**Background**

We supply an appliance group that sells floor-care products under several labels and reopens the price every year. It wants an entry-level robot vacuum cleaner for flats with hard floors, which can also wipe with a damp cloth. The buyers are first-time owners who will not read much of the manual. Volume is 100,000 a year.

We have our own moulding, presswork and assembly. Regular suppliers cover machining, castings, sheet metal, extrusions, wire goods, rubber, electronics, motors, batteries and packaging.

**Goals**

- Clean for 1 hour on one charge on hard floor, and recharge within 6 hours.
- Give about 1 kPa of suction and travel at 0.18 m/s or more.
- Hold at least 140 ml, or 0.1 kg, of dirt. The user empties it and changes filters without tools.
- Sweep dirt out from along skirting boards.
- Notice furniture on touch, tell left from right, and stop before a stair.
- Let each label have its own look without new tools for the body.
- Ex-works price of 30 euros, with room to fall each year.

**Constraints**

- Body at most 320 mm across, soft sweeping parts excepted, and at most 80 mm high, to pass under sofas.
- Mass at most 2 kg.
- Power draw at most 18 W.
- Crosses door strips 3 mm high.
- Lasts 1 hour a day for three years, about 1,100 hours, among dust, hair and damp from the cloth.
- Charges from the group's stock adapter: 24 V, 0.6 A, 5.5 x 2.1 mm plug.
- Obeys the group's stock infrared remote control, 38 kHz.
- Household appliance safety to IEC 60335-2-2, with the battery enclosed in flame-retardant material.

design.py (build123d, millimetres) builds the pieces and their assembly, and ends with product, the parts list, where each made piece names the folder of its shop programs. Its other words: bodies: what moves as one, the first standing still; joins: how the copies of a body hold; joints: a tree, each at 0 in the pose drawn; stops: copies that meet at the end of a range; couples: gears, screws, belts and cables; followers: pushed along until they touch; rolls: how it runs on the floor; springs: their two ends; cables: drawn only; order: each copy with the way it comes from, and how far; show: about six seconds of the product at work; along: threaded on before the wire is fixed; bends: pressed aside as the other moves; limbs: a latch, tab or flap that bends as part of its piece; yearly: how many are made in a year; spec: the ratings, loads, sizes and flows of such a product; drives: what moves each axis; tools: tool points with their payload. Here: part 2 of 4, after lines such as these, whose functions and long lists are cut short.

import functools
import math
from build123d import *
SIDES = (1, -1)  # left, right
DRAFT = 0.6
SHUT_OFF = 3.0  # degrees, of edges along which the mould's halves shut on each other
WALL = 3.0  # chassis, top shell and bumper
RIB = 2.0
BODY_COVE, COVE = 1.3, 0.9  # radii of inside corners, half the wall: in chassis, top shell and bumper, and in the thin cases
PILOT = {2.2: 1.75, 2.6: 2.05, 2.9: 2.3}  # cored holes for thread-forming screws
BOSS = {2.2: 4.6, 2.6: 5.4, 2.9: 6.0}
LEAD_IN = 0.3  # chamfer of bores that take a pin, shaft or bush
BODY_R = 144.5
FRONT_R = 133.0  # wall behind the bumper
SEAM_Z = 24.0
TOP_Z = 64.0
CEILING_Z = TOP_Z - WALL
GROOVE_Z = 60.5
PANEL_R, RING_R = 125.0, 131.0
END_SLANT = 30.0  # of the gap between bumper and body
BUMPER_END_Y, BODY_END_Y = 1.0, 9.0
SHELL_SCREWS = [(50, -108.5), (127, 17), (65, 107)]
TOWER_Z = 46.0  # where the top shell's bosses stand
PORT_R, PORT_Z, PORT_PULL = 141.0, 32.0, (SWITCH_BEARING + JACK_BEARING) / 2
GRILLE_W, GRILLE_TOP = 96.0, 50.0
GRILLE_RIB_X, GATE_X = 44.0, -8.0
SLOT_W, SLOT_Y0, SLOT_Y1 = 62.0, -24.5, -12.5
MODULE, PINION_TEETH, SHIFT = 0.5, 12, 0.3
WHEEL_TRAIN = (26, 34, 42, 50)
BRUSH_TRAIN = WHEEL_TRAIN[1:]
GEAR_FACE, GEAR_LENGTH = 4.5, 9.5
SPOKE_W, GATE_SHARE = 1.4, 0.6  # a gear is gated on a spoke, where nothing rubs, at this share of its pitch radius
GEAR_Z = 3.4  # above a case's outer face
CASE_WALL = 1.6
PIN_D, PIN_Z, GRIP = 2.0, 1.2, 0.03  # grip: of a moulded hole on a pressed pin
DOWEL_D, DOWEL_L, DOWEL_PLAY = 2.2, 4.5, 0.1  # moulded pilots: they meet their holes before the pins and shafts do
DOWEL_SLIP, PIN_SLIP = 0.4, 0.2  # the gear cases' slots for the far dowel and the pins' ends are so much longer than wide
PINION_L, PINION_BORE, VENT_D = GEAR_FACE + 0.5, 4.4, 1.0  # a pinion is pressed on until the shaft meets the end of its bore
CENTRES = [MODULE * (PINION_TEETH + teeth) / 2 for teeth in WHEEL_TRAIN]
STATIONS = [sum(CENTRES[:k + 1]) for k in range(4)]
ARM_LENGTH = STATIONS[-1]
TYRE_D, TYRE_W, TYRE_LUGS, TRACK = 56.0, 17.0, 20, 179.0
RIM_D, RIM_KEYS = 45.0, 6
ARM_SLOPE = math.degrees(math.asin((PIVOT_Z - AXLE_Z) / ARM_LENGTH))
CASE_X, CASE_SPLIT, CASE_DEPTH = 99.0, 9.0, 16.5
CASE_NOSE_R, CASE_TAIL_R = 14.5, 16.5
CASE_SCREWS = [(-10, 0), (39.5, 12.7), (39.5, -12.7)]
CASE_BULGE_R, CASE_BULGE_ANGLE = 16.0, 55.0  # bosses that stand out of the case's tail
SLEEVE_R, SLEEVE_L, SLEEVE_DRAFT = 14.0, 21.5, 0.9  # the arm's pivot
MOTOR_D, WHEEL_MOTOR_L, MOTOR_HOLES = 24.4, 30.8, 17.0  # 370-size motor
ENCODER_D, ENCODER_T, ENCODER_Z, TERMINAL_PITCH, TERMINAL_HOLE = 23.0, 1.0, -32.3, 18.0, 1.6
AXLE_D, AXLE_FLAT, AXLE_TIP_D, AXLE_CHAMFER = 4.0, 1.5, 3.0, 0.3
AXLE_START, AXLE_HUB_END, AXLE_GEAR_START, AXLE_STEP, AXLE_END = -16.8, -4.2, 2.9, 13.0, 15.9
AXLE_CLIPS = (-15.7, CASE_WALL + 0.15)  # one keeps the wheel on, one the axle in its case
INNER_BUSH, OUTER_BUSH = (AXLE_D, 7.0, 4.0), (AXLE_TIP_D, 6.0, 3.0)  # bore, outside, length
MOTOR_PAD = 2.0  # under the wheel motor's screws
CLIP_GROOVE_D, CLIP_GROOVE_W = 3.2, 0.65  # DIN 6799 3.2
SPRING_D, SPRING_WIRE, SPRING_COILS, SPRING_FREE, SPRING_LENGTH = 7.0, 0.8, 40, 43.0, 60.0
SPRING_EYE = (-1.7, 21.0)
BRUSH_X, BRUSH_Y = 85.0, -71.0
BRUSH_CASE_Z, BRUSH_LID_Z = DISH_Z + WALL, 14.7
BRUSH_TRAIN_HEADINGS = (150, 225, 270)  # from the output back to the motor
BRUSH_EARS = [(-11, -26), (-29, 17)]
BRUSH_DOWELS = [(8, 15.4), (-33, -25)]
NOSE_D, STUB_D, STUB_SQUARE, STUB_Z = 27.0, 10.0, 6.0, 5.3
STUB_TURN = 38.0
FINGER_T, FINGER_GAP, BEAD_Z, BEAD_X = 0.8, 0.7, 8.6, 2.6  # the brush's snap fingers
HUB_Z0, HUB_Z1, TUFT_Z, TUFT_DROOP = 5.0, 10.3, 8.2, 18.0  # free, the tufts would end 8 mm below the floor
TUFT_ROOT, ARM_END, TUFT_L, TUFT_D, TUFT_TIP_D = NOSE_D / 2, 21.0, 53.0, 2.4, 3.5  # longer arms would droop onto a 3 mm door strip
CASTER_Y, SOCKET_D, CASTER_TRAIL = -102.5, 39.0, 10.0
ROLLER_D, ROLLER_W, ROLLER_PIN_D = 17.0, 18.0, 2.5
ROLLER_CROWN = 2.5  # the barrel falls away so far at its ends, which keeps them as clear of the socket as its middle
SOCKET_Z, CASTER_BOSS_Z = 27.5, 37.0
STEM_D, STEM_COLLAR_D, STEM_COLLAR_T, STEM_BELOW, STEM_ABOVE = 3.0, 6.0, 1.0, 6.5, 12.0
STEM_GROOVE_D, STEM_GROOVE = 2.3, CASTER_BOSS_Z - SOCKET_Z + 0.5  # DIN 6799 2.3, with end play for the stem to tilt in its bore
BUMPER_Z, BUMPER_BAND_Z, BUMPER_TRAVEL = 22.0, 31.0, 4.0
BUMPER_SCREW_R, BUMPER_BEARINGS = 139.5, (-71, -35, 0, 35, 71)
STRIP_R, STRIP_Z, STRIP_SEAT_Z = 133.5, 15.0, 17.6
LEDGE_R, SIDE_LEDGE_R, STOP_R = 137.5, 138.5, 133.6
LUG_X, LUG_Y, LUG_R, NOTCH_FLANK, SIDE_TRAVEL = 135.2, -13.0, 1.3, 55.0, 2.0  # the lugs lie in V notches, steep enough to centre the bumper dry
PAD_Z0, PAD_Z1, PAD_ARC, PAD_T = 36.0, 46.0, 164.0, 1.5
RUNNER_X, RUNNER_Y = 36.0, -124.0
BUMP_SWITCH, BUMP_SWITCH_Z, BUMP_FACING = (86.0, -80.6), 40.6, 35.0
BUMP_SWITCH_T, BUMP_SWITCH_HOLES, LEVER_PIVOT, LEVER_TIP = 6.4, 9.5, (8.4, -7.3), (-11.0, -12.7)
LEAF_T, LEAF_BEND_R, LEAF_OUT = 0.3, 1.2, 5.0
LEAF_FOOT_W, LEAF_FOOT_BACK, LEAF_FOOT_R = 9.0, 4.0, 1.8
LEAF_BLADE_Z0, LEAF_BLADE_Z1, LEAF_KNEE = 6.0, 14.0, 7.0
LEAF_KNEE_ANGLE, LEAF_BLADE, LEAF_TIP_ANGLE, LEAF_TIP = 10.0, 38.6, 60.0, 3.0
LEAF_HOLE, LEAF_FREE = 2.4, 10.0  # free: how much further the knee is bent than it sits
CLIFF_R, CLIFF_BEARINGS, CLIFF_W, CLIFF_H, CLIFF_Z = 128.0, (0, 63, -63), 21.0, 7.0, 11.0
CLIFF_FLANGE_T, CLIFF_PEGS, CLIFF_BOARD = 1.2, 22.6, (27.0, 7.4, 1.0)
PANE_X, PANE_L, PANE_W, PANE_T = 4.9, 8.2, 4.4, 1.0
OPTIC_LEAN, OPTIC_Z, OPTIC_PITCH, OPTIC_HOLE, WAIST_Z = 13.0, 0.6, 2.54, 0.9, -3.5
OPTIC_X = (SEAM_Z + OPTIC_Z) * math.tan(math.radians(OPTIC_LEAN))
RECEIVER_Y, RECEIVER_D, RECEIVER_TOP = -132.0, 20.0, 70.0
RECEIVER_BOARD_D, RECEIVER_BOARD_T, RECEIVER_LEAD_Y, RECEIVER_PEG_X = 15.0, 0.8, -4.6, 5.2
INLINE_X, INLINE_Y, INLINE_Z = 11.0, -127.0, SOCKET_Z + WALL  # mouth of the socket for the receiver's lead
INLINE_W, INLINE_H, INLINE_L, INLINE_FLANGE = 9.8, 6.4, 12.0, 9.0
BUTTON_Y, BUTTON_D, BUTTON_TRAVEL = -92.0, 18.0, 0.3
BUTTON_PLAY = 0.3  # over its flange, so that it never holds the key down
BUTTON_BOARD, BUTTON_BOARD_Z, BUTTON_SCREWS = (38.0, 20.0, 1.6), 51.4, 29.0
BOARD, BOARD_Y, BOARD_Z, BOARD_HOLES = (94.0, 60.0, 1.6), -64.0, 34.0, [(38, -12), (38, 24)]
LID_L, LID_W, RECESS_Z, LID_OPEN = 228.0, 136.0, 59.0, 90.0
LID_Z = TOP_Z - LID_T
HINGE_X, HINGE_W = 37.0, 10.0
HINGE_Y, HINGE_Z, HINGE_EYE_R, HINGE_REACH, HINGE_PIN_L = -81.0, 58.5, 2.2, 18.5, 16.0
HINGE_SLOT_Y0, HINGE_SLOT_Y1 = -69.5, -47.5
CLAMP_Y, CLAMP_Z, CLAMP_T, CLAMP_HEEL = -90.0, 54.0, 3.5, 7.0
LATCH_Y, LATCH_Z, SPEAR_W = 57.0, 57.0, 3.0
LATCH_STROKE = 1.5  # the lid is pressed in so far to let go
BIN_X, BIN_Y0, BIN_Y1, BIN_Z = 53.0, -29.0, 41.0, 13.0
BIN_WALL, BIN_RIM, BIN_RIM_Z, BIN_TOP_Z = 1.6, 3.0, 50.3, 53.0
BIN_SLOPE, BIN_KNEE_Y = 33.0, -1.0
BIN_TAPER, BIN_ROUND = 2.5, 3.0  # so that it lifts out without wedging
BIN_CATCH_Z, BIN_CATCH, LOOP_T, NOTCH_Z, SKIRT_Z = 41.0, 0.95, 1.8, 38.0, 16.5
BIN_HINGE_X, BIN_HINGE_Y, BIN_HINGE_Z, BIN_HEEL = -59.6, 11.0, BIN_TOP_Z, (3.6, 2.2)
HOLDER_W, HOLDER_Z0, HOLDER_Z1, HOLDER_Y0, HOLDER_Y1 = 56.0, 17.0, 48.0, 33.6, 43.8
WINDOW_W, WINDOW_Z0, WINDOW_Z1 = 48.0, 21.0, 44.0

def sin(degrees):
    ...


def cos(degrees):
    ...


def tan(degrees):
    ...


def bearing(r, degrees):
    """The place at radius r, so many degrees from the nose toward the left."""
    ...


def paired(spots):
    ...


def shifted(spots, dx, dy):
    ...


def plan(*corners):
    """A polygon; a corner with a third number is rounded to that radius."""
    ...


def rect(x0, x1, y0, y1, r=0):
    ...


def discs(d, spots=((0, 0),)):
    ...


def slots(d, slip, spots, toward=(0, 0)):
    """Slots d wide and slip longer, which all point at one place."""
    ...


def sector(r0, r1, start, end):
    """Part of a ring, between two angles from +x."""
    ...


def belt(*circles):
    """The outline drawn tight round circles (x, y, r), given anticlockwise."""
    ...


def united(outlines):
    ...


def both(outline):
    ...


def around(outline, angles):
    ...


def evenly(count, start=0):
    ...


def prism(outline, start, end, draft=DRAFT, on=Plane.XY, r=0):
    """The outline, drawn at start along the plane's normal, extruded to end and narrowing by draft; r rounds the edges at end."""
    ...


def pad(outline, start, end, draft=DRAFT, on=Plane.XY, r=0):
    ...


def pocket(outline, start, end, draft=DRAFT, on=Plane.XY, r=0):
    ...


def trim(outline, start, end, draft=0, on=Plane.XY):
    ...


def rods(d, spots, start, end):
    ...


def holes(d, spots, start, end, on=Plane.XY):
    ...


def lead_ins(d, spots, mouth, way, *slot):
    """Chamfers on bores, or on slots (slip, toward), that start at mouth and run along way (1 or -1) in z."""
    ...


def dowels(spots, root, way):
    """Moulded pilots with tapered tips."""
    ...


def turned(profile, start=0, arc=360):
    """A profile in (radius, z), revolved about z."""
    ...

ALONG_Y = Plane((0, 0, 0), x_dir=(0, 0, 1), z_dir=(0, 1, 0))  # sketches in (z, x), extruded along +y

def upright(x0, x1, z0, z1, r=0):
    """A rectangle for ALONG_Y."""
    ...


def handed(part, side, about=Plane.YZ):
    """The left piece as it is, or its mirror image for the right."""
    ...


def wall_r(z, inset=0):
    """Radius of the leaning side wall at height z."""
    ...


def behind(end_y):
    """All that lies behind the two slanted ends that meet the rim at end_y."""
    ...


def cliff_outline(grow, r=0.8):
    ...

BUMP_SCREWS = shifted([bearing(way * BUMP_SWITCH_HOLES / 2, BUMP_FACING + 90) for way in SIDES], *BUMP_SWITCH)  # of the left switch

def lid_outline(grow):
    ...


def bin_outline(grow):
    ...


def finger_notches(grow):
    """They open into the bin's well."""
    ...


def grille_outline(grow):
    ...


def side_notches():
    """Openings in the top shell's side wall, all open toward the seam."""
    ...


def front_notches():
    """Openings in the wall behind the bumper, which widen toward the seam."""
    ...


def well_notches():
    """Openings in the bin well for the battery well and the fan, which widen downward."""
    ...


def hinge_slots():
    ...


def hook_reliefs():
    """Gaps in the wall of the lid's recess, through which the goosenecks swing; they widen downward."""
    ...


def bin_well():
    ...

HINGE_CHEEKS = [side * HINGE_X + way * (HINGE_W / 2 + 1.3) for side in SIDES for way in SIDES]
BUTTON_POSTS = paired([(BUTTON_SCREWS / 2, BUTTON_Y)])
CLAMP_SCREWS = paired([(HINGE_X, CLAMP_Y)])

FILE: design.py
@functools.cache
def make_top_shell():
    low, root = SEAM_Z - 1, TOP_Z - 1.5
    drum = turned(plan((0, SEAM_Z), (FRONT_R, SEAM_Z), (FRONT_R - 0.8, GROOVE_Z), (PANEL_R + 0.6, GROOVE_Z), (PANEL_R, TOP_Z, 1), (0, TOP_Z)))
    with BuildPart() as room:
        add(turned(plan((110, low), (wall_r(low, WALL), low), (wall_r(TOP_Z, WALL), TOP_Z), (110, TOP_Z)), -20, 220))
        trim(behind(BODY_END_Y + WALL / cos(END_SLANT)), low - 1, TOP_Z + 1, DRAFT)
        fillet([room.edges().sort_by_distance((side * BODY_R, 0, PORT_Z))[0] for side in SIDES], BODY_COVE)  # where the side wall meets its end walls
        add(turned(plan((120, low), (wall_r(low, WALL), low), (wall_r(60.2, WALL), 60.2, BODY_COVE), (RING_R + 2.9, 60.8, BODY_COVE),
                        (RING_R + 2.7, GROOVE_Z - WALL), (120, GROOVE_Z - WALL)), -20, 220), mode=Mode.INTERSECT)
        add(turned(plan((0, low), (FRONT_R - WALL, low), (FRONT_R - WALL - 0.8, GROOVE_Z - WALL, BODY_COVE),
                        (PANEL_R - 2.3, GROOVE_Z - WALL), (PANEL_R - 2.8, CEILING_Z, BODY_COVE), (0, CEILING_Z))))
    with BuildPart() as inside:
        pad(discs(34.4, [(0, RECEIVER_Y)]) & discs(256), root, GROOVE_Z - WALL + 0.2)
        pad(lid_outline(0.75 + RIB), root, RECESS_Z - RIB)
        pad(bin_outline(BIN_RIM + 0.5 + RIB), root, BIN_RIM_Z - RIB)
        pad(finger_notches(RIB), root, NOTCH_Z - RIB)
        pad(bin_outline(0.4 + RIB), BIN_RIM_Z - 1, SKIRT_Z)
        pad(rect(-17, 17, LATCH_Y - 8, LATCH_Y + 8, 3), root, LATCH_Z - RIB)
        pad(discs(BOSS[2.9] + 0.35, paired(SHELL_SCREWS)), root, TOWER_Z)
        pad(discs(BOSS[2.2], BUTTON_POSTS), root, BUTTON_BOARD_Z + BUTTON_BOARD[2])
        pad(discs(BOSS[2.6], CLAMP_SCREWS) + united(rect(x - 1, x + 1, CLAMP_Y - CLAMP_HEEL, HINGE_Y + 4) for x in HINGE_CHEEKS), root, CLAMP_Z)
        pad(both(rect(GRILLE_RIB_X - 0.8, GRILLE_RIB_X + 0.8, 124, 130.4)), root, GRILLE_TOP - 1)
        pad(Pos(INLINE_X, INLINE_Y) * rect(-1, 1, 3, INLINE_L), root, INLINE_Z + INLINE_H + 0.1)  # keeps the receiver's socket in its cradle
        pad(both(around(rect(-0.85, 0.85, -124, -104), (55, 120)) + around(rect(-0.85, 0.85, -124, -76), (135, 157)) + sector(100, 101.7, 45, 67)), root, RECESS_Z - 6)
        pad(around(rect(-0.85, 0.85, -142, -132), (108, 120, 131, 141, 155, -108, -131, -155)), root, 36)
        add(turned(plan((0, 10), (142, 10), (142, GROOVE_Z + 1.5), (RING_R + 1, GROOVE_Z + 1.5), (RING_R + 0.6, GROOVE_Z - 1), (PANEL_R - 0.6, GROOVE_Z - 1), (PANEL_R - 1, TOP_Z - 1), (0, TOP_Z - 1))), mode=Mode.INTERSECT)
    with BuildPart() as shell:
        add(turned(plan((128, SEAM_Z), (BODY_R, SEAM_Z), (wall_r(63), 63, 2), (RING_R, TOP_Z, 0.8), (RING_R - 0.5, GROOVE_Z), (128, GROOVE_Z)), -20, 220))
        trim(behind(BODY_END_Y), low, TOP_Z + 1, DRAFT)
        add(drum)
        pad(rect(GATE_X - 4, GATE_X + 4, -FRONT_R, 2 - FRONT_R), SEAM_Z + 1, BUMPER_BAND_Z)  # land for the gate
        add(room.part, mode=Mode.SUBTRACT)
        add(inside.part)
        pocket(discs(30.4, [(0, RECEIVER_Y)]), TOP_Z + 1, GROOVE_Z, 3)
        holes(BUTTON_D + 0.4, [(0, BUTTON_Y)], CEILING_Z - 1, TOP_Z + 1)
        pocket(discs(BUTTON_D + 3, [(0, BUTTON_Y)]), TOP_Z + 0.1, TOP_Z - 0.8, 50)
        # lid recess and bin well
        pocket(lid_outline(0.77), TOP_Z + 1, RECESS_Z, 1)
        pocket(bin_outline(BIN_RIM + 0.5), RECESS_Z + 1, BIN_RIM_Z)
        pocket(bin_outline(0.4) + rect(-30.6, 30.6, 30, BIN_Y1 + 3.2), BIN_RIM_Z + 1, BIN_RIM_Z - RIB - 0.01)
        add(bin_well(), mode=Mode.SUBTRACT)
        pocket(finger_notches(0), RECESS_Z + 1, NOTCH_Z)
        add(well_notches() + side_notches() + front_notches(), mode=Mode.SUBTRACT)
        pocket(rect(-15, 15, LATCH_Y - 6, LATCH_Y + 6, 2), RECESS_Z + 1, LATCH_Z)
        pocket(rect(-5.1, 5.1, LATCH_Y - 3.6, LATCH_Y + 3.6), LATCH_Z + 1, LATCH_Z - 3, 0)
        # hinge slots and pin seats
        add(hinge_slots(), mode=Mode.SUBTRACT)
        add(hook_reliefs(), mode=Mode.SUBTRACT)
        pocket(both(rect(HINGE_X - 9, HINGE_X + 9, HINGE_Y - 1.15, HINGE_Y + 1.15)), CLAMP_Z - 1, HINGE_Z + 1.05)
        holes(PILOT[2.9], paired(SHELL_SCREWS), TOWER_Z - 1, GROOVE_Z - WALL)
        holes(PILOT[2.6], CLAMP_SCREWS, CLAMP_Z - 1, CEILING_Z)
        holes(PILOT[2.2], BUTTON_POSTS, BUTTON_BOARD_Z, CEILING_Z)
    return shell.part


HOOK_R = -LID_W / 2 - HINGE_Y
# the hook's spoke meets the edge of its slot when the lid stands upright
SPOKE_ANGLE = math.degrees(math.atan2(CEILING_Z - HINGE_Z, HINGE_SLOT_Y0 - HINGE_Y) - math.asin(HINGE_EYE_R / math.hypot(CEILING_Z - HINGE_Z, HINGE_SLOT_Y0 - HINGE_Y))) - LID_OPEN


def hook_outline(outer):
    """Side view of a gooseneck, about its pin."""
    spoke = belt((0, 0, HINGE_EYE_R), ((outer + 3) * cos(SPOKE_ANGLE), (outer + 3) * sin(SPOKE_ANGLE), HINGE_EYE_R)) & discs(2 * outer)
    return sector(HOOK_R, outer, SPOKE_ANGLE, 0) + spoke + rect(HOOK_R, outer, 0, LID_Z - HINGE_Z + 1)


def hook_wedge():
    """The room between a gooseneck's two leaning sides; it is HINGE_W wide at the pin."""
    half = HINGE_W / 2 + (TOP_Z - HINGE_Z) * tan(SHUT_OFF)
    return prism(rect(-half, half, HINGE_Y - 6, -50), TOP_Z, 38, SHUT_OFF)[0]


def spear_outline():
    return plan((LATCH_Z - 6, -0.4), (LATCH_Z - 3.4, -1.7), (LATCH_Z - 2.6, -1.7), (LATCH_Z - 2, -1), (LID_Z + 1, -1.2),
                (LID_Z + 1, 1.2), (LATCH_Z - 2, 1), (LATCH_Z - 2.6, 1.7), (LATCH_Z - 3.4, 1.7), (LATCH_Z - 6, 0.4))


def make_lid():
    half = HINGE_W / 2
    with BuildPart() as hook:
        gusset = plan((HOOK_R + 1, 4), (HOOK_R + 1, -4), (HINGE_REACH * cos(25), -HINGE_REACH * sin(25)), (HINGE_REACH + 5, 4))
        pad(Pos(HINGE_Y, HINGE_Z) * (hook_outline(HINGE_REACH) + gusset), -half - 1, half + 1, 0, Plane.YZ)
        trim(both(rect(half - 3.2, half + 2, HINGE_Y - 5, -50)), TOP_Z, 38, DRAFT)
        add(hook_wedge(), mode=Mode.INTERSECT)
        web = hook_outline(HINGE_REACH - 1) & plan((-5, -30), (HOOK_R + 1, -30), (HOOK_R + 2, 30), (-5, 30))  # thin where it meets the lid
        pad(Pos(HINGE_Y, HINGE_Z) * web, -half + 2, half - 2, 0, Plane.YZ)
        holes(PIN_D + 0.2, [(HINGE_Y, HINGE_Z)], -half - 1, half + 1, Plane.YZ)
    with BuildPart() as lid:
        pad(lid_outline(0), LID_Z, TOP_Z, 1)
        fillet(lid.edges().group_by(Axis.Z)[-1], 0.8)
        pad(lid_outline(-1.5) - lid_outline(-2.9), LID_Z + 1, RECESS_Z + LATCH_STROKE + 0.3, 1)
        with Locations(*paired([(HINGE_X, 0)])):
            add(hook.part)
        with BuildPart(mode=Mode.PRIVATE) as spear:
            pad(spear_outline(), LATCH_Y - 2, LATCH_Y + 2, 0, ALONG_Y)
            trim(rect(-4, 4, LATCH_Y - SPEAR_W / 2, LATCH_Y + SPEAR_W / 2), TOP_Z, LATCH_Z - 7, DRAFT)
        add(spear.part)
    return lid.part


def make_hinge_clamp():
    """Closes both pin seats of one hinge; its heel bears on the cheeks, so that the screw is only pulled."""
    pin, inner, end = HINGE_Y - CLAMP_Y, HINGE_W / 2 + 0.5, HINGE_PIN_L / 2 + 0.3
    with BuildPart() as clamp:
        pad(rect(-inner - 2.6, inner + 2.6, -CLAMP_HEEL, pin, 1) + rect(-end - 1.7, end + 1.7, pin - 3, pin + 3, 1) - rect(-inner, inner, 5, 20), -CLAMP_T, 0)
        pad(both(rect(end, end + 1.4, pin - 1.5, pin + 1.5)), -1, HINGE_Z - CLAMP_Z + PIN_D / 2, 1)  # keep the pin in
        pad(both(rect(inner + 0.2, end + 0.5, pin - 1, pin + 1)), -1, HINGE_Z - CLAMP_Z - PIN_D / 2 - 0.05)
        holes(2.9, [(0, 0)], -CLAMP_T - 1, 1)
    return clamp.part


def leaning_band(outer, inner, z0, z1, start, arc):
    """Part of a cone between two depths under the side wall's face."""
    return turned(plan((wall_r(z0, inner), z0), (wall_r(z0, outer), z0), (wall_r(z1, outer), z1), (wall_r(z1, inner), z1)), start, arc)


def make_grille():
    pitch, back = 8.0, WALL + 0.3
    with BuildPart() as panel:
        add(leaning_band(0, back + 1, SEAM_Z - 1, GRILLE_TOP + 1, 65, 50))
        trim(grille_outline(0) & upright(-60, 60, SEAM_Z - 0.1, 60), 124, 150, 1, ALONG_Y)
    with BuildPart() as hollow:
        add(leaning_band(1.8, 8, SEAM_Z, GRILLE_TOP, 65, 50))
        trim(upright(-GRILLE_W / 2 + 1.8, GRILLE_W / 2 - 1.8, SEAM_Z + 1.5, GRILLE_TOP - 1.6, 2.5), 124, 150, 1, ALONG_Y)
    with BuildSketch() as cells:
        for row in (-1, 0, 1):
            with Locations(((SEAM_Z + GRILLE_TOP) / 2 + row * pitch * sin(60), 0)), GridLocations(0, pitch, 1, 11 - abs(row)):
                with PolarLocations(0, 3):  # each cell is three rhombs round a star
                    add(plan((0.7, 0), (2.3, -2.75), (3.9, 0), (2.3, 2.75)).moved(Pos(-0.2, 0)) & rect(0, 3.5, -4, 4))
    with BuildPart() as grille:
        add(leaning_band(back, back + 1.5, SEAM_Z - 3, GRILLE_TOP + 2.5, 65, 50))  # flange
        trim(upright(-GRILLE_W / 2 - 3, GRILLE_W / 2 + 3, 0, 60), 120, 150, 0, ALONG_Y)
        add(panel.part)
        add(hollow.part, mode=Mode.SUBTRACT)
        pocket(cells.sketch, 120, 150, 0, ALONG_Y)
    return grille.part


# ---- bumper

def ahead_of_ends(start, end):
    """Cuts a front half ring to its two slanted ends."""
    pocket(behind(BUMPER_END_Y), start, end, DRAFT)


BUMPER_SCREWS = [bearing(BUMPER_SCREW_R, angle) for angle in BUMPER_BEARINGS]


def bumper_hollow():
    low = BUMPER_Z - 1
    return plan((0, low), (wall_r(low, WALL), low), (wall_r(60.6, WALL), 60.6, BODY_COVE), (110, 63.3), (0, 63.3))


def paddle_outline():
    """From the bumper's wall to the face on which the left switch's lever slides."""
    (x0, y0), (x1, y1) = (point(bump_switch_place(1), LEVER_TIP[0] + along, LEVER_TIP[1], 0)[:2] for along in (-5.5, 3))
    return plan((x0, y0), (x0 - 0.5, -125), (x1 + 0.5, -125), (x1, y1)) & discs(2 * wall_r(BUMP_SWITCH_Z, WALL / 2))


def make_bumper():
    low = BUMPER_Z - 1
    with BuildPart() as bumper:
        add(turned(plan((RING_R + 1, BUMPER_Z), (wall_r(BUMPER_Z), BUMPER_Z), (wall_r(63), 63, 2), (RING_R, TOP_Z, 0.8), (RING_R, 60)), 175, 190))
        pad(discs(RECEIVER_D, [(0, RECEIVER_Y)]), 60, TOP_Z, 1)
        add(turned(bumper_hollow()), mode=Mode.SUBTRACT)
        ahead_of_ends(TOP_Z + 1, low)
        # screw bosses, runners and switch paddles
        boss = belt((0, -BUMPER_SCREW_R, 2.5), (0, -BUMPER_SCREW_R - 1.8, 2.2))
        pad(around(boss, BUMPER_BEARINGS), BUMPER_Z, BUMPER_BAND_Z, -DRAFT)
        pad(both(rect(RUNNER_X - 1.2, RUNNER_X + 1.2, -138.2, RUNNER_Y) + rect(133.6, 141, -24, -22)), BUMPER_BAND_Z, SEAM_Z + 0.1)
        pad(both(paddle_outline()), BUMP_SWITCH_Z - 1.2, BUMP_SWITCH_Z + 1.2, 0)
        holes(PILOT[2.2], BUMPER_SCREWS, low, BUMPER_BAND_Z - 1.5)
        pad(Pos(0, RECEIVER_Y) * (discs(RECEIVER_D - 2.4) - discs(RECEIVER_BOARD_D + 0.3)), TOP_Z - 0.5, TOP_Z + 1.6, 0)  # spigot of the receiver cap
        rods(1.2, paired([(RECEIVER_PEG_X, RECEIVER_Y)]), TOP_Z - 0.5, TOP_Z + 1.2)
        pocket(Pos(0, RECEIVER_Y + RECEIVER_LEAD_Y) * rect(-4.3, 4.3, -1.4, 3.8, 0.4), TOP_Z + 0.5, 58)  # passes the lead's plug
    return bumper.part


def strip_notches(grow):
    """Room for the cliff sensors while the bumper is pressed in."""
    notch = plan((-17.5 - grow, -128), (-13.5 - grow / 2, -137.2 - grow, 2), (13.5 + grow / 2, -137.2 - grow, 2), (17.5 + grow, -128))
    return around(notch, [angle * 0.98 for angle in CLIFF_BEARINGS])


def make_bumper_strip():
    lip = BUMPER_Z - 0.2
    with BuildPart() as trough:
        add(turned(plan((STRIP_R + 1.7, BUMPER_Z + 1), (STRIP_R + 2, STRIP_Z + 2.2), (141.6, STRIP_Z + 2.2, 2), (142.4, BUMPER_Z + 1)), 178, 184))
        pocket(behind(BUMPER_END_Y - 2.6), STRIP_Z, BUMPER_Z + 2, 1)
        pocket(strip_notches(1.7) + discs(7.4, BUMPER_SCREWS) + rect(-14.5, 14.5, -150, -130), STRIP_Z, BUMPER_Z + 2, 1)
    with BuildPart() as strip:
        add(turned(plan((STRIP_R, lip), (STRIP_R + 0.3, STRIP_Z + 0.8), (STRIP_R + 2, STRIP_Z + 0.8), (STRIP_R + 2.4, STRIP_Z), (BODY_R - 0.1, STRIP_Z, 4),
                        (wall_r(BUMPER_Z), lip), (wall_r(BUMPER_Z), BUMPER_Z), (LEDGE_R + 3.6, BUMPER_Z), (LEDGE_R + 3.4, lip)), 175, 190))
        ahead_of_ends(STRIP_Z - 1, SEAM_Z)
        add(trough.part, mode=Mode.SUBTRACT)
        root = STRIP_Z + 1.5
        seated = LUG_Y + (LUG_R - (BUMPER_Z - root) * tan(DRAFT)) / cos(NOTCH_FLANK)
        pad(both(belt((LUG_X, seated, LUG_R), (LUG_X, seated + 2.5, LUG_R))), root, SEAM_Z)  # lugs that stop the bumper
        pad(discs(4.4, BUMPER_SCREWS), lip - 1, BUMPER_Z, 0)
        pocket(strip_notches(0), STRIP_Z - 1, BUMPER_Z + 1)
        pocket(discs(4.8, BUMPER_SCREWS) + rect(-12.5, 12.5, -150, -130), STRIP_Z - 1, STRIP_SEAT_Z, 2)
        pocket(discs(2.7, BUMPER_SCREWS), STRIP_SEAT_Z - 1, BUMPER_Z + 1, 1.5)
    return strip.part


def make_bumper_pad():
    middle, r = (PAD_Z0 + PAD_Z1) / 2, (PAD_Z1 - PAD_Z0) / 2
    with BuildPart() as rubber:
        for side in SIDES:  # round ends
            with Locations(Rot(0, 0, side * (PAD_ARC / 2 - 2))):
                pad(discs(2 * r - 0.02, [(middle, 0)]), -150, -140, 0, ALONG_Y)
        add(leaning_band(-4, 1, PAD_Z0, PAD_Z1, 272 - PAD_ARC / 2, PAD_ARC - 4))
        add(leaning_band(-PAD_T, 0, PAD_Z0 - 1, PAD_Z1 + 1, 180, 180), mode=Mode.INTERSECT)
    return rubber.part


def make_leaf_spring(side):
    """Foot, web and blade about the foot's screw; the blade runs toward the nose."""
    r = LEAF_BEND_R + LEAF_T / 2
    with BuildSketch() as blade:
        with BuildLine():
            run = Line((-LEAF_FOOT_W / 2, LEAF_OUT + LEAF_T / 2), (LEAF_KNEE, LEAF_OUT + LEAF_T / 2))
            for angle, length in ((LEAF_KNEE_ANGLE, LEAF_BLADE), (-LEAF_TIP_ANGLE, LEAF_TIP)):
                bend = JernArc(run @ 1, run % 1, r, angle)
                run = Line(bend @ 1, bend @ 1 + (bend % 1) * length)
        trace(line_width=LEAF_T)
    corner = LEAF_T + LEAF_FOOT_R
    with BuildPart() as leaf:
        foot = plan((-LEAF_FOOT_BACK, 0), (LEAF_OUT + LEAF_T, 0, corner), (LEAF_OUT + LEAF_T, LEAF_BLADE_Z0), (LEAF_OUT, LEAF_BLADE_Z0), (LEAF_OUT, LEAF_T, LEAF_FOOT_R), (-LEAF_FOOT_BACK, LEAF_T))
        pad(foot, -LEAF_FOOT_W / 2, LEAF_FOOT_W / 2, 0, Plane.YZ)
        pad(blade.sketch, LEAF_BLADE_Z0, LEAF_BLADE_Z1, 0)
        holes(LEAF_HOLE, [(0, 0)], -1, 1)
    return handed(leaf.part, side)


# ---- sensors, controls and boards

CLIFF_DEPTH = SEAM_Z - CLIFF_Z - 0.3
OPTIC_LEGS = [(0, side * OPTIC_PITCH / 2) for side in SIDES]


def pane_outline(grow):
    return rect(-PANE_L / 2 - grow, PANE_L / 2 + grow, -PANE_W / 2 - grow, PANE_W / 2 + grow, 0.5 + grow)


def waist_outline():
    x = (SEAM_Z + WAIST_Z) * tan(OPTIC_LEAN)
    return rect(x - 1.75, x + 1.75, -1.7, 1.7)


def make_cliff_holder():
    top, mouth = CLIFF_FLANGE_T, PANE_T - CLIFF_DEPTH
    with BuildPart() as tunnel:
        sections = ((top, rect(2.9, 8.2, -2.2, 2.2)), (WAIST_Z, waist_outline()), (mouth, rect(1.3, 8.4, -1.8, 1.8)))
        loft([Pos(0, 0, z) * outline.face() for z, outline in sections], ruled=True)
    with BuildPart() as holder:
        pad(cliff_outline(0), 0, -CLIFF_DEPTH)
        pad(rect(-CLIFF_BOARD[0] / 2, CLIFF_BOARD[0] / 2, -CLIFF_H / 2 - 0.2, CLIFF_H / 2 + 0.2, 0.8), 0, top, 0)
        pad(discs(1.3, paired([(CLIFF_PEGS / 2, 0)])), 0.5, top + CLIFF_BOARD[2] + 0.6, 0)
        pocket(both(Pos(PANE_X, 0) * pane_outline(0.1)), -CLIFF_DEPTH - 0.1, mouth, 1)
        with PolarLocations(0, 2):
            add(tunnel.part, mode=Mode.SUBTRACT)
        pocket(rect(-1.9, 1.9, -2.5, 2.5, 0.4), top + 0.1, -5.5, 2)  # room for the lead's joints and the resistor
    return holder.part


def make_cliff_window():
    with BuildPart() as window:
        pad(pane_outline(0), 0, PANE_T, 0)
    return window.part


def make_cliff_board():
    length, width, thickness = CLIFF_BOARD
    with BuildPart() as board:
        pad(rect(-length / 2, length / 2, -width / 2, width / 2), 0, thickness, 0)
        holes(1.4, paired([(CLIFF_PEGS / 2, 0)]), -1, 2)
        holes(OPTIC_HOLE, paired(shifted(OPTIC_LEGS, OPTIC_X, 0)), -1, 2)
    return board.part


def make_receiver_cap():
    height = RECEIVER_TOP - TOP_Z
    with BuildPart() as cap:
        pad(discs(RECEIVER_D - 0.1), 0, height)
        fillet(cap.edges().group_by(Axis.Z)[-1], 1)
        holes(RECEIVER_D - 2.3, [(0, 0)], -1, 1.7)
        pocket(discs(RECEIVER_D - 2.7), 1, height - 1.1, 1)
        pad(both(rect(6.6, 9, -0.6, 0.6)), height - 0.5, 1.7)  # hold the board down
        pad(both(rect(6.4, 7.5, -0.55, 0.55)), height - 0.5, RECEIVER_BOARD_T + 0.05)
    return cap.part


def make_receiver_board():
    with BuildPart() as board:
        pad(discs(RECEIVER_BOARD_D), 0, RECEIVER_BOARD_T, 0)
        holes(1.3, paired([(RECEIVER_PEG_X, 0)]), -1, 2)
    return board.part


TACT_TOP = BUTTON_BOARD_Z + BUTTON_BOARD[2] + 5


def make_start_button():
    """About the face of the top panel."""
    flange = -WALL - BUTTON_PLAY
    with BuildPart() as button:
        pad(discs(BUTTON_D), flange, 0.3, 1)
        chamfer(button.edges().group_by(Axis.Z)[-1], 0.4)
        pad(discs(BUTTON_D + 3) + rect(-BUTTON_SCREWS / 2, BUTTON_SCREWS / 2, -4, 4) - discs(BOSS[2.2] + 0.4, paired([(BUTTON_SCREWS / 2, 0)])), flange - 1.2, flange, 0)
        pocket(discs(BUTTON_D - 3), flange - 2, -1.3, 1)
        pad(discs(2.6), -1, TACT_TOP - TOP_Z)  # presses the key switch
    return button.part


def make_button_board():
    length, width, thickness = BUTTON_BOARD
    with BuildPart() as board:
        pad(rect(-length / 2, length / 2, -width / 2, width / 2), 0, thickness, 0)
        holes(2.4, paired([(BUTTON_SCREWS / 2, 0)]), -1, 2)
    return board.part


def make_main_board():
    length, width, thickness = BOARD
    with BuildPart() as board:
        pad(rect(-length / 2, length / 2, -width / 2, width / 2), 0, thickness, 0)
        holes(2.8, paired(BOARD_HOLES), -1, 2)
    return board.part


def make_encoder_board():
    with BuildPart() as board:
        pad(discs(ENCODER_D), 0, ENCODER_T, 0)
        holes(3, [(0, 0)], -1, 2)
        holes(TERMINAL_HOLE, [(0, side * TERMINAL_PITCH / 2) for side in SIDES], -1, 2)
    return board.part


# ---- gears

def gear_outline(teeth, shift, start):
    """Involute teeth of 20 degrees with backlash; the first tooth points start pitches from +x."""
    pitch_r = MODULE * teeth / 2
    base_r, root_r, tip_r = pitch_r * cos(20), pitch_r + MODULE * (shift - 1.25), pitch_r + MODULE * (shift + 1)

    def involute(r):
        angle = math.acos(min(base_r / r, 1))
        return math.tan(angle) - angle

    def flank(r, way, middle):
        half = (MODULE * (math.pi / 2 + 2 * shift * tan(20)) - 0.05) / (2 * pitch_r) + involute(pitch_r) - involute(r)
        return r * math.cos(middle + way * half), r * math.sin(middle + way * half)

    radii, edges = (root_r, (root_r + tip_r) / 2, tip_r), []
    for k in range(teeth):
        middle, following = ((k + start + step) * 2 * math.pi / teeth for step in (0, 1))
        edges += [Edge.make_three_point_arc(*[flank(r, -1, middle) for r in radii]), Edge.make_line(flank(tip_r, -1, middle), flank(tip_r, 1, middle)),
                  Edge.make_three_point_arc(*[flank(r, 1, middle) for r in radii[::-1]]), Edge.make_line(flank(root_r, 1, middle), flank(root_r, -1, following))]
    return Face(Wire(edges))


def gear_wheel(teeth, hub_d):
    """A toothed rim on a web, cored from below between three spokes."""
    spokes = around(rect(1, MODULE * teeth, -SPOKE_W / 2, SPOKE_W / 2), evenly(3))
    pad(gear_outline(teeth, -SHIFT, 0.5), 0, GEAR_FACE, 0)
    pocket(discs(MODULE * (teeth - 3) - 2.8) - discs(hub_d) - spokes, -1, GEAR_FACE - 1.8, 0)


def gear_gate(teeth):
    return GATE_SHARE * MODULE * teeth / 2, 0, 0


def make_pinion():
    with BuildPart() as pinion:
        pad(gear_outline(PINION_TEETH, SHIFT, 0), 0, PINION_L, 0)
        holes(PIN_D - GRIP, [(0, 0)], -1, PINION_BORE)
        holes(VENT_D, [(0, 0)], 0, PINION_L + 1)
        lead_ins(PIN_D - GRIP, [(0, 0)], 0, 1)
    return pinion.part


def make_cluster_gear(teeth):
    with BuildPart() as gear:
        gear_wheel(teeth, 4.8)
        pad(gear_outline(PINION_TEETH, SHIFT, 0), GEAR_FACE, GEAR_LENGTH, 0)
        holes(PIN_D + 0.12, [(0, 0)], -1, GEAR_LENGTH + 1)
        lead_ins(PIN_D + 0.12, [(0, 0)], 0, 1)
        lead_ins(PIN_D + 0.12, [(0, 0)], GEAR_LENGTH, -1)
    return gear.part


def axle_bore(start, mouth):
    """A bore with two flats, drafted to a waist that takes up the play; its mouth has a lead-in, and stops on the shoulders of the axle's flats."""
    def flatted(play):
        return discs(AXLE_D + play) & rect(-AXLE_FLAT - play / 2, AXLE_FLAT + play / 2, -5, 5)

    for end in (start - 0.1, mouth + 0.1):
        pocket(flatted(0.08), end, (start + mouth) / 2)
    pocket(flatted(0.08 + 2 * LEAD_IN), mouth + 0.1, mouth - 0.5, 30)


GEAR_TOP = GEAR_Z + GEAR_LENGTH
AXLE_GEAR_L = GEAR_TOP - AXLE_GEAR_START


def make_axle_gear():
    with BuildPart() as gear:
        gear_wheel(WHEEL_TRAIN[-1], 7.6)
        pad(discs(7.6), GEAR_FACE - 1, AXLE_GEAR_L)
        axle_bore(0, AXLE_GEAR_L)
    return gear.part


def make_brush_gear():
    """Hangs teeth up: its hub runs in the case's nose and ends in a square for the stub."""
    end = BRUSH_CASE_Z + GEAR_TOP - HUB_Z1 - 2.5
    with BuildPart() as gear:
        gear_wheel(WHEEL_TRAIN[-1], 7.4)
        pad(discs(8.6), GEAR_FACE - 1, GEAR_LENGTH)  # thrust shoulder
        pad(discs(7.1), GEAR_LENGTH, end, 1.2)
        pad(Rot(0, 0, 45) * rect(-2.2, 2.2, -2.2, 2.2, 0.4), end, end + 2.2, 0)
        pocket(discs(4.3), -1, 8.5)
        lead_ins(4.25, [(0, 0)], 0, 1)
        holes(PILOT[2.2], [(0, 0)], 10, end + 3)
    return gear.part


# ---- wheel module; z runs outward along the axle from the gear case's inner face, x along the arm

def case_outline(inset):
    return belt((0, 0, CASE_NOSE_R - inset), (ARM_LENGTH, 0, CASE_TAIL_R - inset))


GEAR_PINS = [(u, 0) for u in STATIONS[:-1]]
MOTOR_SCREWS = [(0, side * MOTOR_HOLES / 2) for side in SIDES]
AXLE_SPOT = [(ARM_LENGTH, 0)]
DOWEL_BOSSES = [(u, side * v) for u, v in ((12, 12), (ARM_LENGTH + CASE_BULGE_R * cos(CASE_BULGE_ANGLE), CASE_BULGE_R * sin(CASE_BULGE_ANGLE))) for side in SIDES]
CASE_DOWELS = DOWEL_BOSSES[::3]  # two, across a diagonal; the outer case has four holes, to serve both sides


def case_shell(face, way):
    """One half of the case, from the joint to its outer face, with the dowels' bosses."""
    bosses = discs(BOSS[2.2], DOWEL_BOSSES)
    pad(case_outline(0), CASE_SPLIT, face)
    pad(bosses, CASE_SPLIT, face - 0.7 * way)
    mouth, floor = CASE_SPLIT - 0.1 * way, face - CASE_WALL * way
    room = prism(case_outline(CASE_WALL), mouth, floor, r=COVE)[0]
    add(room.cut(*prism(bosses, mouth, floor + 0.1 * way, -DRAFT)), mode=Mode.SUBTRACT)

def make_inner_case(side):
    eye_u, eye_v = SPRING_EYE
    with BuildPart() as case:
        case_shell(0, -1)
        dowels(CASE_DOWELS, CASE_SPLIT, 1)
        pocket(discs(2, DOWEL_BOSSES), -0.1, 5.5, 1)
        pad(discs(2 * SLEEVE_R), 0, -SLEEVE_L, SLEEVE_DRAFT)
        pocket(discs(MOTOR_D + 0.8), -SLEEVE_L - 0.1, 0, r=COVE)
        pad(discs(10.4, AXLE_SPOT), 1, CASE_WALL - 5, 2.5)
        pad(discs(4.8, GEAR_PINS), 1, GEAR_Z - 0.2, 0)
        pad(discs(6.4, MOTOR_SCREWS), 1, MOTOR_PAD, 0)
        pad(discs(BOSS[2.2] + 0.6, CASE_SCREWS) + rect(-13.5, -11, -1.5, 1.5), 1, CASE_SPLIT, 2)
        pad(belt((0, 9, 5), (eye_u, eye_v, 3)) - case_outline(0.5), CASE_SPLIT - 2.5, CASE_SPLIT, 0)  # spring lug
        holes(2.5, [SPRING_EYE], 0, CASE_SPLIT + 1)
        holes(6.5, [(0, 0)], -1, 3)
        holes(3.2, MOTOR_SCREWS, -1, 3)
        _, bush_d, bush_l = INNER_BUSH
        holes(AXLE_D + 0.6, AXLE_SPOT, -5, 3)  # leaves a lip, which sets the bush's depth and takes the clip's thrust
        holes(bush_d - GRIP, AXLE_SPOT, CASE_WALL - bush_l, 3)
        lead_ins(bush_d - GRIP, AXLE_SPOT, CASE_WALL, -1)
        holes(PIN_D - GRIP, GEAR_PINS, PIN_Z, 5)
        lead_ins(PIN_D - GRIP, GEAR_PINS, GEAR_Z - 0.2, -1)
        pocket(discs(PILOT[2.2] + 0.1, CASE_SCREWS), CASE_SPLIT + 0.1, CASE_WALL, 1)
    return handed(case.part, side, Plane.XZ)


CASE_SEAT = CASE_DEPTH - 1.9


def make_outer_case():
    with BuildPart() as case:
        case_shell(CASE_DEPTH, 1)
        chamfer(case.edges().group_by(Axis.Z)[-1], 0.5)
        pad(discs(4.8, GEAR_PINS) + discs(9, AXLE_SPOT), CASE_DEPTH - 1, GEAR_TOP + 0.2, 0)
        pad(discs(BOSS[2.2] + 0.6, CASE_SCREWS) + rect(-13.5, -11, -1.5, 1.5), CASE_DEPTH - 1, CASE_SPLIT, 2)
        pad(discs(6.8, CASE_SCREWS) & case_outline(0.6), CASE_DEPTH - 1, GEAR_TOP + 0.4, 0)
        pad(discs(9, [(0, 0)] + AXLE_SPOT), CASE_DEPTH - 1, CASE_DEPTH + 0.7, 0)  # slide on the wheel house's wall
        _, bush_d, bush_l = OUTER_BUSH
        holes(bush_d - GRIP, AXLE_SPOT, GEAR_TOP, GEAR_TOP + 0.2 + bush_l)
        lead_ins(bush_d - GRIP, AXLE_SPOT, GEAR_TOP + 0.2, 1)
        # the dowel beside the axle locates the halves; the far one and the pins stand in slots, which hold them across the train
        pocket(slots(PIN_D + 0.04, PIN_SLIP, GEAR_PINS), GEAR_TOP, PIN_Z + 14.2, 0)
        lead_ins(PIN_D + 0.04, GEAR_PINS, GEAR_TOP + 0.2, 1, PIN_SLIP, (0, 0))
        for far, near in (CASE_DOWELS, DOWEL_BOSSES[1:3]):
            pocket(discs(DOWEL_D + DOWEL_PLAY, [near]) + slots(DOWEL_D + DOWEL_PLAY, DOWEL_SLIP, [far], near), CASE_SPLIT - 0.1, CASE_SPLIT + DOWEL_L + 0.5)
            lead_ins(DOWEL_D + DOWEL_PLAY, [near], CASE_SPLIT, 1)
            lead_ins(DOWEL_D + DOWEL_PLAY, [far], CASE_SPLIT, 1, DOWEL_SLIP, near)
        pocket(discs(4.6, CASE_SCREWS), CASE_DEPTH + 0.1, CASE_SEAT, 2)
        pocket(discs(2.7, CASE_SCREWS), CASE_SEAT + 0.1, CASE_SPLIT - 1, 1.5)
    return case.part


def make_axle():
    r, tip, edge = AXLE_D / 2, AXLE_TIP_D / 2, AXLE_CHAMFER
    with BuildPart() as axle:
        add(turned(plan((0, AXLE_START), (r - edge, AXLE_START), (r, AXLE_START + edge), (r, AXLE_STEP), (tip, AXLE_STEP), (tip, AXLE_END - edge), (tip - edge, AXLE_END), (0, AXLE_END))))
        for z in AXLE_CLIPS:
            pocket(discs(AXLE_D + 1) - discs(CLIP_GROOVE_D), z, z + CLIP_GROOVE_W, 0)
        pocket(both(rect(AXLE_FLAT, 3, -3, 3)), AXLE_START - 1, AXLE_HUB_END, 0)
        pocket(both(rect(AXLE_FLAT, 3, -3, 3)), AXLE_GEAR_START, AXLE_STEP + 1, 0)
    return axle.part


WHEEL_OFFSET = TRACK / 2 - CASE_X
HUB_BORE = (AXLE_CLIPS[0] + CLIP_GROOVE_W + 0.05 - WHEEL_OFFSET, AXLE_HUB_END - WHEEL_OFFSET)


def rim_outline():
    return discs(RIM_D) + around(rect(0, RIM_D / 2 + 1, -1.2, 1.2), evenly(RIM_KEYS))


def make_wheel_hub():
    half, (web, mouth) = TYRE_W / 2 - 0.5, HUB_BORE
    with BuildPart() as hub:
        pad(rim_outline(), -half + 1.2, half)
        pad(discs(RIM_D + 3.4), -half, -half + 1.2, 0)  # flange behind the tyre
        pocket(discs(RIM_D - 4.4), -half - 1, web, 1, r=RIB / 2)
        pocket(discs(RIM_D - 3.8), half + 0.1, web + RIB, r=RIB / 2)
        pad(discs(8), web + 1, mouth)
        pad(around(rect(3, RIM_D / 2 - 1, -0.65, 0.65), evenly(RIM_KEYS)), web + 1, 3)
        axle_bore(web, mouth)
    return hub.part


def make_tyre():
    half, tread = TYRE_W / 2, TYRE_D / 2 - 1.3
    lug = sector(tread - 1, TYRE_D / 2, -90 / TYRE_LUGS, 90 / TYRE_LUGS)
    with BuildPart() as tyre:
        for side in SIDES:  # two staggered rows of lugs
            pad(discs(2 * tread) + around(lug, evenly(TYRE_LUGS, ARM_SLOPE + 90 + side * 90 / TYRE_LUGS)), 0, side * half)
        holes(RIM_D + 3.4, [(0, 0)], -half - 1, -half + 1.7)
        pocket(rim_outline(), -half + 1.7, half + 1)
    return tyre.part


def make_suspension_spring():
    """One hook goes through the lug of the gear case, the other round a post, under a washer; drawn as a tube"""
    with BuildPart() as spring:
        pad(discs(SPRING_D) - discs(SPRING_D - 2 * SPRING_WIRE), 0, SPRING_LENGTH, 0)
    return spring.part


# ---- side brush drive, about the brush's axis and the case's underside

def brush_stations(side):
    """Axes of the output gear, the two cluster gears and the motor."""
    spots = [(0, 0)]
    for heading, reach in zip(BRUSH_TRAIN_HEADINGS, CENTRES[:0:-1]):
        spots.append((spots[-1][0] + side * reach * cos(heading), spots[-1][1] + reach * sin(heading)))
    return spots


def brush_gear_turns(side):
    """How far each of these is turned so that its teeth mesh with the one before."""
    turns = [side * STUB_TURN + 45]
    for heading, teeth in zip(BRUSH_TRAIN_HEADINGS, BRUSH_TRAIN[::-1]):
        line = 90 + side * (heading - 90)
        turns.append(line + 180 - (turns[-1] - line) * teeth / PINION_TEETH)
    return turns


def brush_case_outline(inset):
    return belt(*[(*spot, r - inset) for spot, r in zip(brush_stations(1), (14.9, 12.9, 10.9, 13))])


def brush_flange():
    ears = united(belt((x, y, 3.4), (x * 0.7 - 4, y * 0.6, 4)) for x, y in BRUSH_EARS)
    return brush_case_outline(-0.3) + ears + united(belt((x, y, 2.8), (x * 0.8, y * 0.75, 3.4)) for x, y in BRUSH_DOWELS)


def brush_motor_screws(side):
    x, y = brush_stations(side)[-1]
    return [(x + way * MOTOR_HOLES / 2, y) for way in SIDES]


def make_brush_case(side):
    r, tip = NOSE_D / 2, HUB_Z1 + 0.8 - BRUSH_CASE_Z
    with BuildPart() as case:
        pad(brush_case_outline(-0.1), BRUSH_LID_Z - 1, 0.1, 1.2, r=COVE)
        pad(brush_flange(), BRUSH_LID_Z, BRUSH_LID_Z - RIB, 2)
        add(turned(plan((0, tip + 2), (6.6, tip + 2), (6.8, tip), (9, tip), (r - 0.2, tip + 2), (r, 1), (0, 1))))  # the nose
        pocket(brush_case_outline(1.45), BRUSH_LID_Z + 0.1, CASE_WALL, r=COVE)
        add(turned(plan((5.5, 2), (5.6, tip + 3.6, COVE), (r - 1.9, tip + 3.6, COVE), (r - 1.7, 2))), mode=Mode.SUBTRACT)
        pad(discs(9.4), 1, GEAR_Z - 0.05, 3)
        pad(discs(4.8, brush_stations(1)[1:3]), 1, GEAR_Z - 0.2, 0)
        pocket(discs(7.35), GEAR_Z + 1, tip, 1.2)
        lead_ins(7.25, [(0, 0)], GEAR_Z - 0.05, -1)
        holes(PIN_D - GRIP, brush_stations(1)[1:3], PIN_Z, 5)
        lead_ins(PIN_D - GRIP, brush_stations(1)[1:3], GEAR_Z - 0.2, -1)
        near, far = BRUSH_DOWELS  # the one beside the output gear locates the lid, the other stands in a slot
        pocket(discs(DOWEL_D + DOWEL_PLAY, [near]) + slots(DOWEL_D + DOWEL_PLAY, DOWEL_SLIP, [far], near), BRUSH_LID_Z - RIB - 0.5, 16, 0)
        lead_ins(DOWEL_D + DOWEL_PLAY, [near], BRUSH_LID_Z, -1)
        lead_ins(DOWEL_D + DOWEL_PLAY, [far], BRUSH_LID_Z, -1, DOWEL_SLIP, near)
        holes(2.9, BRUSH_EARS, 10, 16)
    return handed(case.part, side)


def make_brush_lid(side):
    top, seat = BRUSH_LID_Z + CASE_WALL, BUMP_SWITCH_Z - BUMP_SWITCH_T / 2 - BRUSH_CASE_Z
    switch_screws = shifted(BUMP_SCREWS, -BRUSH_X, -BRUSH_Y)
    with BuildPart() as lid:
        pad(brush_flange(), BRUSH_LID_Z, top, 0)
        pad(discs(4.8, brush_stations(1)[1:3]) + discs(7), top - 1, GEAR_TOP + 0.2, 0)
        pad(discs(4.1), top - 1, GEAR_TOP - 2.8)  # upper bearing of the output gear
        chamfer(lid.edges().group_by(Axis.Z)[0], LEAD_IN)
        dowels(BRUSH_DOWELS, BRUSH_LID_Z, -1)
        pad(discs(BOSS[2.2], switch_screws), top - 0.5, seat)  # carry the bumper's switch
        holes(PILOT[2.2], switch_screws, BRUSH_LID_Z - 0.5, seat + 1)
        holes(2, [(0, 0)], GEAR_TOP - 1.5, top + 1)
        pocket(slots(PIN_D + 0.04, PIN_SLIP, brush_stations(1)[1:3], BRUSH_DOWELS[0]), GEAR_TOP, PIN_Z + 14.1, 0)
        lead_ins(PIN_D + 0.04, brush_stations(1)[1:3], GEAR_TOP + 0.2, 1, PIN_SLIP, BRUSH_DOWELS[0])
        holes(6.5, brush_stations(1)[3:], 10, top + 1)
        holes(2.2, brush_motor_screws(1), 10, top + 1)
        holes(2.9, BRUSH_EARS, 10, top + 1)
    return handed(lid.part, side)


STUB_SEAT = STUB_Z + 2


def stub_groove():
    """Section, in (z, x), of the groove in which a bead of the brush catches."""
    floor = BEAD_X - 0.1
    return plan((BEAD_Z - 0.7, floor + 0.7), (BEAD_Z, floor), (BEAD_Z + 1, floor), (BEAD_Z + 1.6, floor + 0.7))


def make_brush_stub():
    half = STUB_SQUARE / 2
    with BuildPart() as stub:
        pad(discs(STUB_D), HUB_Z1 + 2.5, HUB_Z1, 1.5)
        pad(rect(-half, half, -half, half, 0.5), HUB_Z1, STUB_Z, 1)
        with PolarLocations(0, 4):  # on every face, so that the brush latches whichever way it goes on
            pocket(stub_groove(), -half - 1, half + 1, 0, ALONG_Y)
        pocket(rect(-2.3, 2.3, -2.3, 2.3, 0.4), HUB_Z1 + 2.6, HUB_Z1 + 0.3, 2)
        pocket(discs(4.5), STUB_Z - 0.1, STUB_SEAT, 3)
        pocket(discs(2.6), HUB_Z1 + 0.4, STUB_SEAT - 0.1, 2)
    return stub.part


def tuft_place(angle):
    return Rot(0, 0, angle) * Pos(TUFT_ROOT, 0, TUFT_Z) * Rot(0, 90 + TUFT_DROOP, 0)


TUFT_HELD = ARM_END - TUFT_ROOT + 2  # stays straight, in and just beyond the hub's arm


def free_tuft():
    """A bundle of nylon bristles as it is moulded in, along z from its root."""
    with BuildPart() as tuft:
        add(turned(plan((0, 0), (TUFT_D / 2, 0), (TUFT_D / 2, TUFT_HELD), (TUFT_TIP_D / 2, TUFT_L), (0, TUFT_L))))
    return tuft.part


def make_tuft():
    """The same bundle as the floor bends it: its outer 17 mm lie flat."""
    bend_r = (TUFT_Z - TUFT_HELD * sin(TUFT_DROOP) - TUFT_D / 2) / (1 - cos(TUFT_DROOP))
    lying = TUFT_L - TUFT_HELD - bend_r * math.radians(TUFT_DROOP)
    with BuildPart() as tuft:
        pad(discs(TUFT_D), 0, TUFT_HELD, 0)
        revolve(Pos(0, 0, TUFT_HELD) * discs(TUFT_D).face(), Axis((-bend_r, 0, TUFT_HELD), (0, -1, 0)), TUFT_DROOP)
        landing = Pos(-bend_r, 0, TUFT_HELD) * Rot(0, -TUFT_DROOP, 0) * Pos(bend_r, 0, 0)
        loft([landing * discs(TUFT_D).face(), landing * Pos((TUFT_D - TUFT_TIP_D) / 2, 0, lying) * discs(TUFT_TIP_D).face()])
    return tuft.part


def brush_hub_body():
    half, floor = STUB_SQUARE / 2 + 0.08, HUB_Z0 + 1.8
    back = half + FINGER_T + FINGER_GAP
    with BuildPart() as hub:
        pad(discs(NOSE_D), TUFT_Z, HUB_Z1, 3)
        pad(discs(NOSE_D), TUFT_Z, HUB_Z0, 3)
        with Locations(*[tuft_place(angle) for angle in evenly(3)]):
            pad(discs(5.4), -1.5, (ARM_END - TUFT_ROOT) / 2, 1)
            pad(discs(4.6), 0, TUFT_HELD, 1)
        trim(discs(2 * ARM_END), 0, HUB_Z1)
        pocket(discs(NOSE_D - 4) - discs(15), HUB_Z1 + 0.1, floor, 1)
        holes(11.6, [(0, 0)], HUB_Z0 - 1, floor)
        # two sides of the square drive the brush; the other two are fingers, each with a bead
        slot = rect(half + FINGER_T, back, -half, half) + rect(0, back, half - FINGER_GAP, half)
        pocket(rect(-half, half, -half, half) + around(slot, evenly(2)), HUB_Z1 + 1, floor - 1, 0)
        bead = plan((BEAD_Z - 0.6, BEAD_X + 0.6), (BEAD_Z, BEAD_X), (BEAD_Z + 0.4, BEAD_X), (HUB_Z1 - 0.1, BEAD_X + 0.6))
        with PolarLocations(0, 2):
            pad(bead, 1, half - FINGER_GAP, 0, ALONG_Y)
    return hub.part


def make_brush_hub():
    with BuildPart() as hub:
        add(brush_hub_body())
        with Locations(*[tuft_place(angle) for angle in evenly(3)]):
            add(free_tuft(), mode=Mode.SUBTRACT)
    return hub.part


# ---- caster, about its swivel axis

ROLLER_Z = ROLLER_D / 2
FORK_RIM_Z = 11.0


def make_caster_fork():
    r, half, top = SOCKET_D / 2 - 0.7, ROLLER_W / 2 + 0.4, SOCKET_Z - STEM_COLLAR_T
    rear = ROLLER_D / 2 + 0.7 - CASTER_TRAIL
    with BuildPart() as fork:
        add(turned(plan((0, 4.6), (13, 4.6, 16), (r - 0.2, FORK_RIM_Z), (r, 20), (r - 1.6, 20), (r - 1.8, FORK_RIM_Z + 0.8, 2), (12.3, 6.4, 14), (0, 6.4))))
        with BuildPart(mode=Mode.PRIVATE) as inside:
            pad(rect(-half - 1.9, half + 1.9, -25, rear + 1.8, 3), 5, ROLLER_D + 2.6, r=COVE + 1.8)
            pad(both(discs(11.8, [(half + 2.6, -CASTER_TRAIL)])), 5, ROLLER_Z + 3.6)
            pad(discs(6.6), 5, top)
            add(turned(plan((0, 5.5), (12.6, 5.5, 15), (r - 1, FORK_RIM_Z + 0.4), (r - 0.8, 30), (0, 30))), mode=Mode.INTERSECT)
        add(inside.part)
        pad(both(rect(half - 1, half + 2.5, -CASTER_TRAIL - 3.4, -CASTER_TRAIL + 3.4)), FORK_RIM_Z, ROLLER_Z - 2.8)  # cheeks
        room = rect(-half, half, -25, 0) & discs(60, [(0, rear - 30)])  # bowed like the roller
        pocket(room.face().fillet_2d(COVE + 0.3, room.vertices()), 3, ROLLER_D + 0.8, r=COVE)
        pocket(both(discs(8.2, [(half + 2.6, -CASTER_TRAIL)]) & rect(half + 1.95, 30, -30, 0)), 3, ROLLER_Z + 1.9)  # bare the pin's ends
        holes(ROLLER_PIN_D - GRIP, [(-CASTER_TRAIL, ROLLER_Z)], -half - 3, half + 3, Plane.YZ)
        holes(STEM_D - 0.08, [(0, 0)], top - STEM_BELOW - 0.4, top + 1)
    return fork.part


def make_caster_roller():
    """A barrel about z, cored from both ends."""
    r, half = ROLLER_D / 2, ROLLER_W / 2
    with BuildPart() as roller:
        with BuildSketch(Plane.XZ):
            with BuildLine():
                for side in SIDES:
                    crown = TangentArc((r, 0), (r - ROLLER_CROWN, side * half), tangent=(0, side))
                    Line(crown @ 1, (0, side * half))
                Line((0, -half), (0, half))
            make_face()
        revolve(axis=Axis.Z)
        for side in SIDES:
            pocket(discs(2 * (r - ROLLER_CROWN - 1)) - discs(5.6), side * (half + 0.1), side * 1.2, 1)
            pocket(discs(ROLLER_PIN_D + 0.9), side * (half + 0.1), side * (half - 1.6), 10)  # lead-in
        holes(ROLLER_PIN_D + 0.2, [(0, 0)], -half - 1, half + 1)
    return roller.part


def stem_profile():
    """From the tip in the fork to the top; z = 0 is the collar's thrust face."""
    r, collar, foot = STEM_D / 2, STEM_COLLAR_D / 2, -STEM_COLLAR_T - STEM_BELOW
    return [(0, foot), (r - 0.3, foot), (r, foot + 0.3), (r, -STEM_COLLAR_T), (collar, -STEM_COLLAR_T), (collar, 0), (r, 0), (r, STEM_ABOVE - 0.3), (r - 0.3, STEM_ABOVE), (0, STEM_ABOVE)]


def make_caster_stem():
    with BuildPart() as stem:
        add(turned(plan(*stem_profile())))
        pocket(discs(5) - discs(STEM_GROOVE_D), STEM_GROOVE, STEM_GROOVE + CLIP_GROOVE_W, 0)
    return stem.part


# ---- bin and filters

def bin_body(inset, top):
    """Tapered, with a round foot, so that it does not wedge in its well when it hangs askew on its handle."""
    floor, knee = BIN_Z + inset, BIN_KNEE_Y + inset * tan(BIN_SLOPE / 2)
    with BuildPart() as body:
        pad(bin_outline(-inset + (top - BIN_RIM_Z) * tan(BIN_TAPER)), top, floor - 1, BIN_TAPER)
        trim(plan((knee - 40, floor + 40 * tan(BIN_SLOPE)), (knee, floor, BIN_ROUND - inset), (60, floor), (60, 70), (knee - 40, 70)), -70, 70, 0, Plane.YZ)
        underside = [face for face in body.faces() if face.normal_at().Z < -0.5]
        rims = [edge for face in underside for edge in face.edges()]
        fillet([edge for edge in rims if rims.count(edge) == 1], BIN_ROUND - inset)
    return body.part


def holder_outline(grow):
    return upright(-HOLDER_W / 2 - grow, HOLDER_W / 2 + grow, HOLDER_Z0 - grow, HOLDER_Z1 + grow, 2 + grow)


def window_outline(grow):
    return upright(-WINDOW_W / 2 - grow, WINDOW_W / 2 + grow, WINDOW_Z0 - grow, WINDOW_Z1 + grow, 0.6 + grow)


def inlet_outline(grow):
    return rect(-SLOT_W / 2 + 1 - grow, SLOT_W / 2 - 1 + grow, SLOT_Y0 + 2 - grow, SLOT_Y1 - 0.2 + grow, 1 + grow)


BIN_EDGE = BIN_X + BIN_RIM
BIN_KNUCKLE_R = 2.2
CATCH_FACE = [(BIN_CATCH_Z + 0.6, BIN_EDGE + BIN_CATCH), (BIN_CATCH_Z + 3, BIN_EDGE + 0.1), (BIN_RIM_Z, BIN_EDGE)]  # (z, x)
SCREEN_Y0 = BIN_Y0 + BIN_WALL + 0.3


def catch_wedge():
    """The room between the two leaning sides of the bin's catch."""
    return prism(rect(BIN_X - 3, BIN_EDGE + 3, BIN_HINGE_Y - 5.5, BIN_HINGE_Y + 5.5), BIN_TOP_Z, BIN_CATCH_Z - 1, SHUT_OFF)[0]
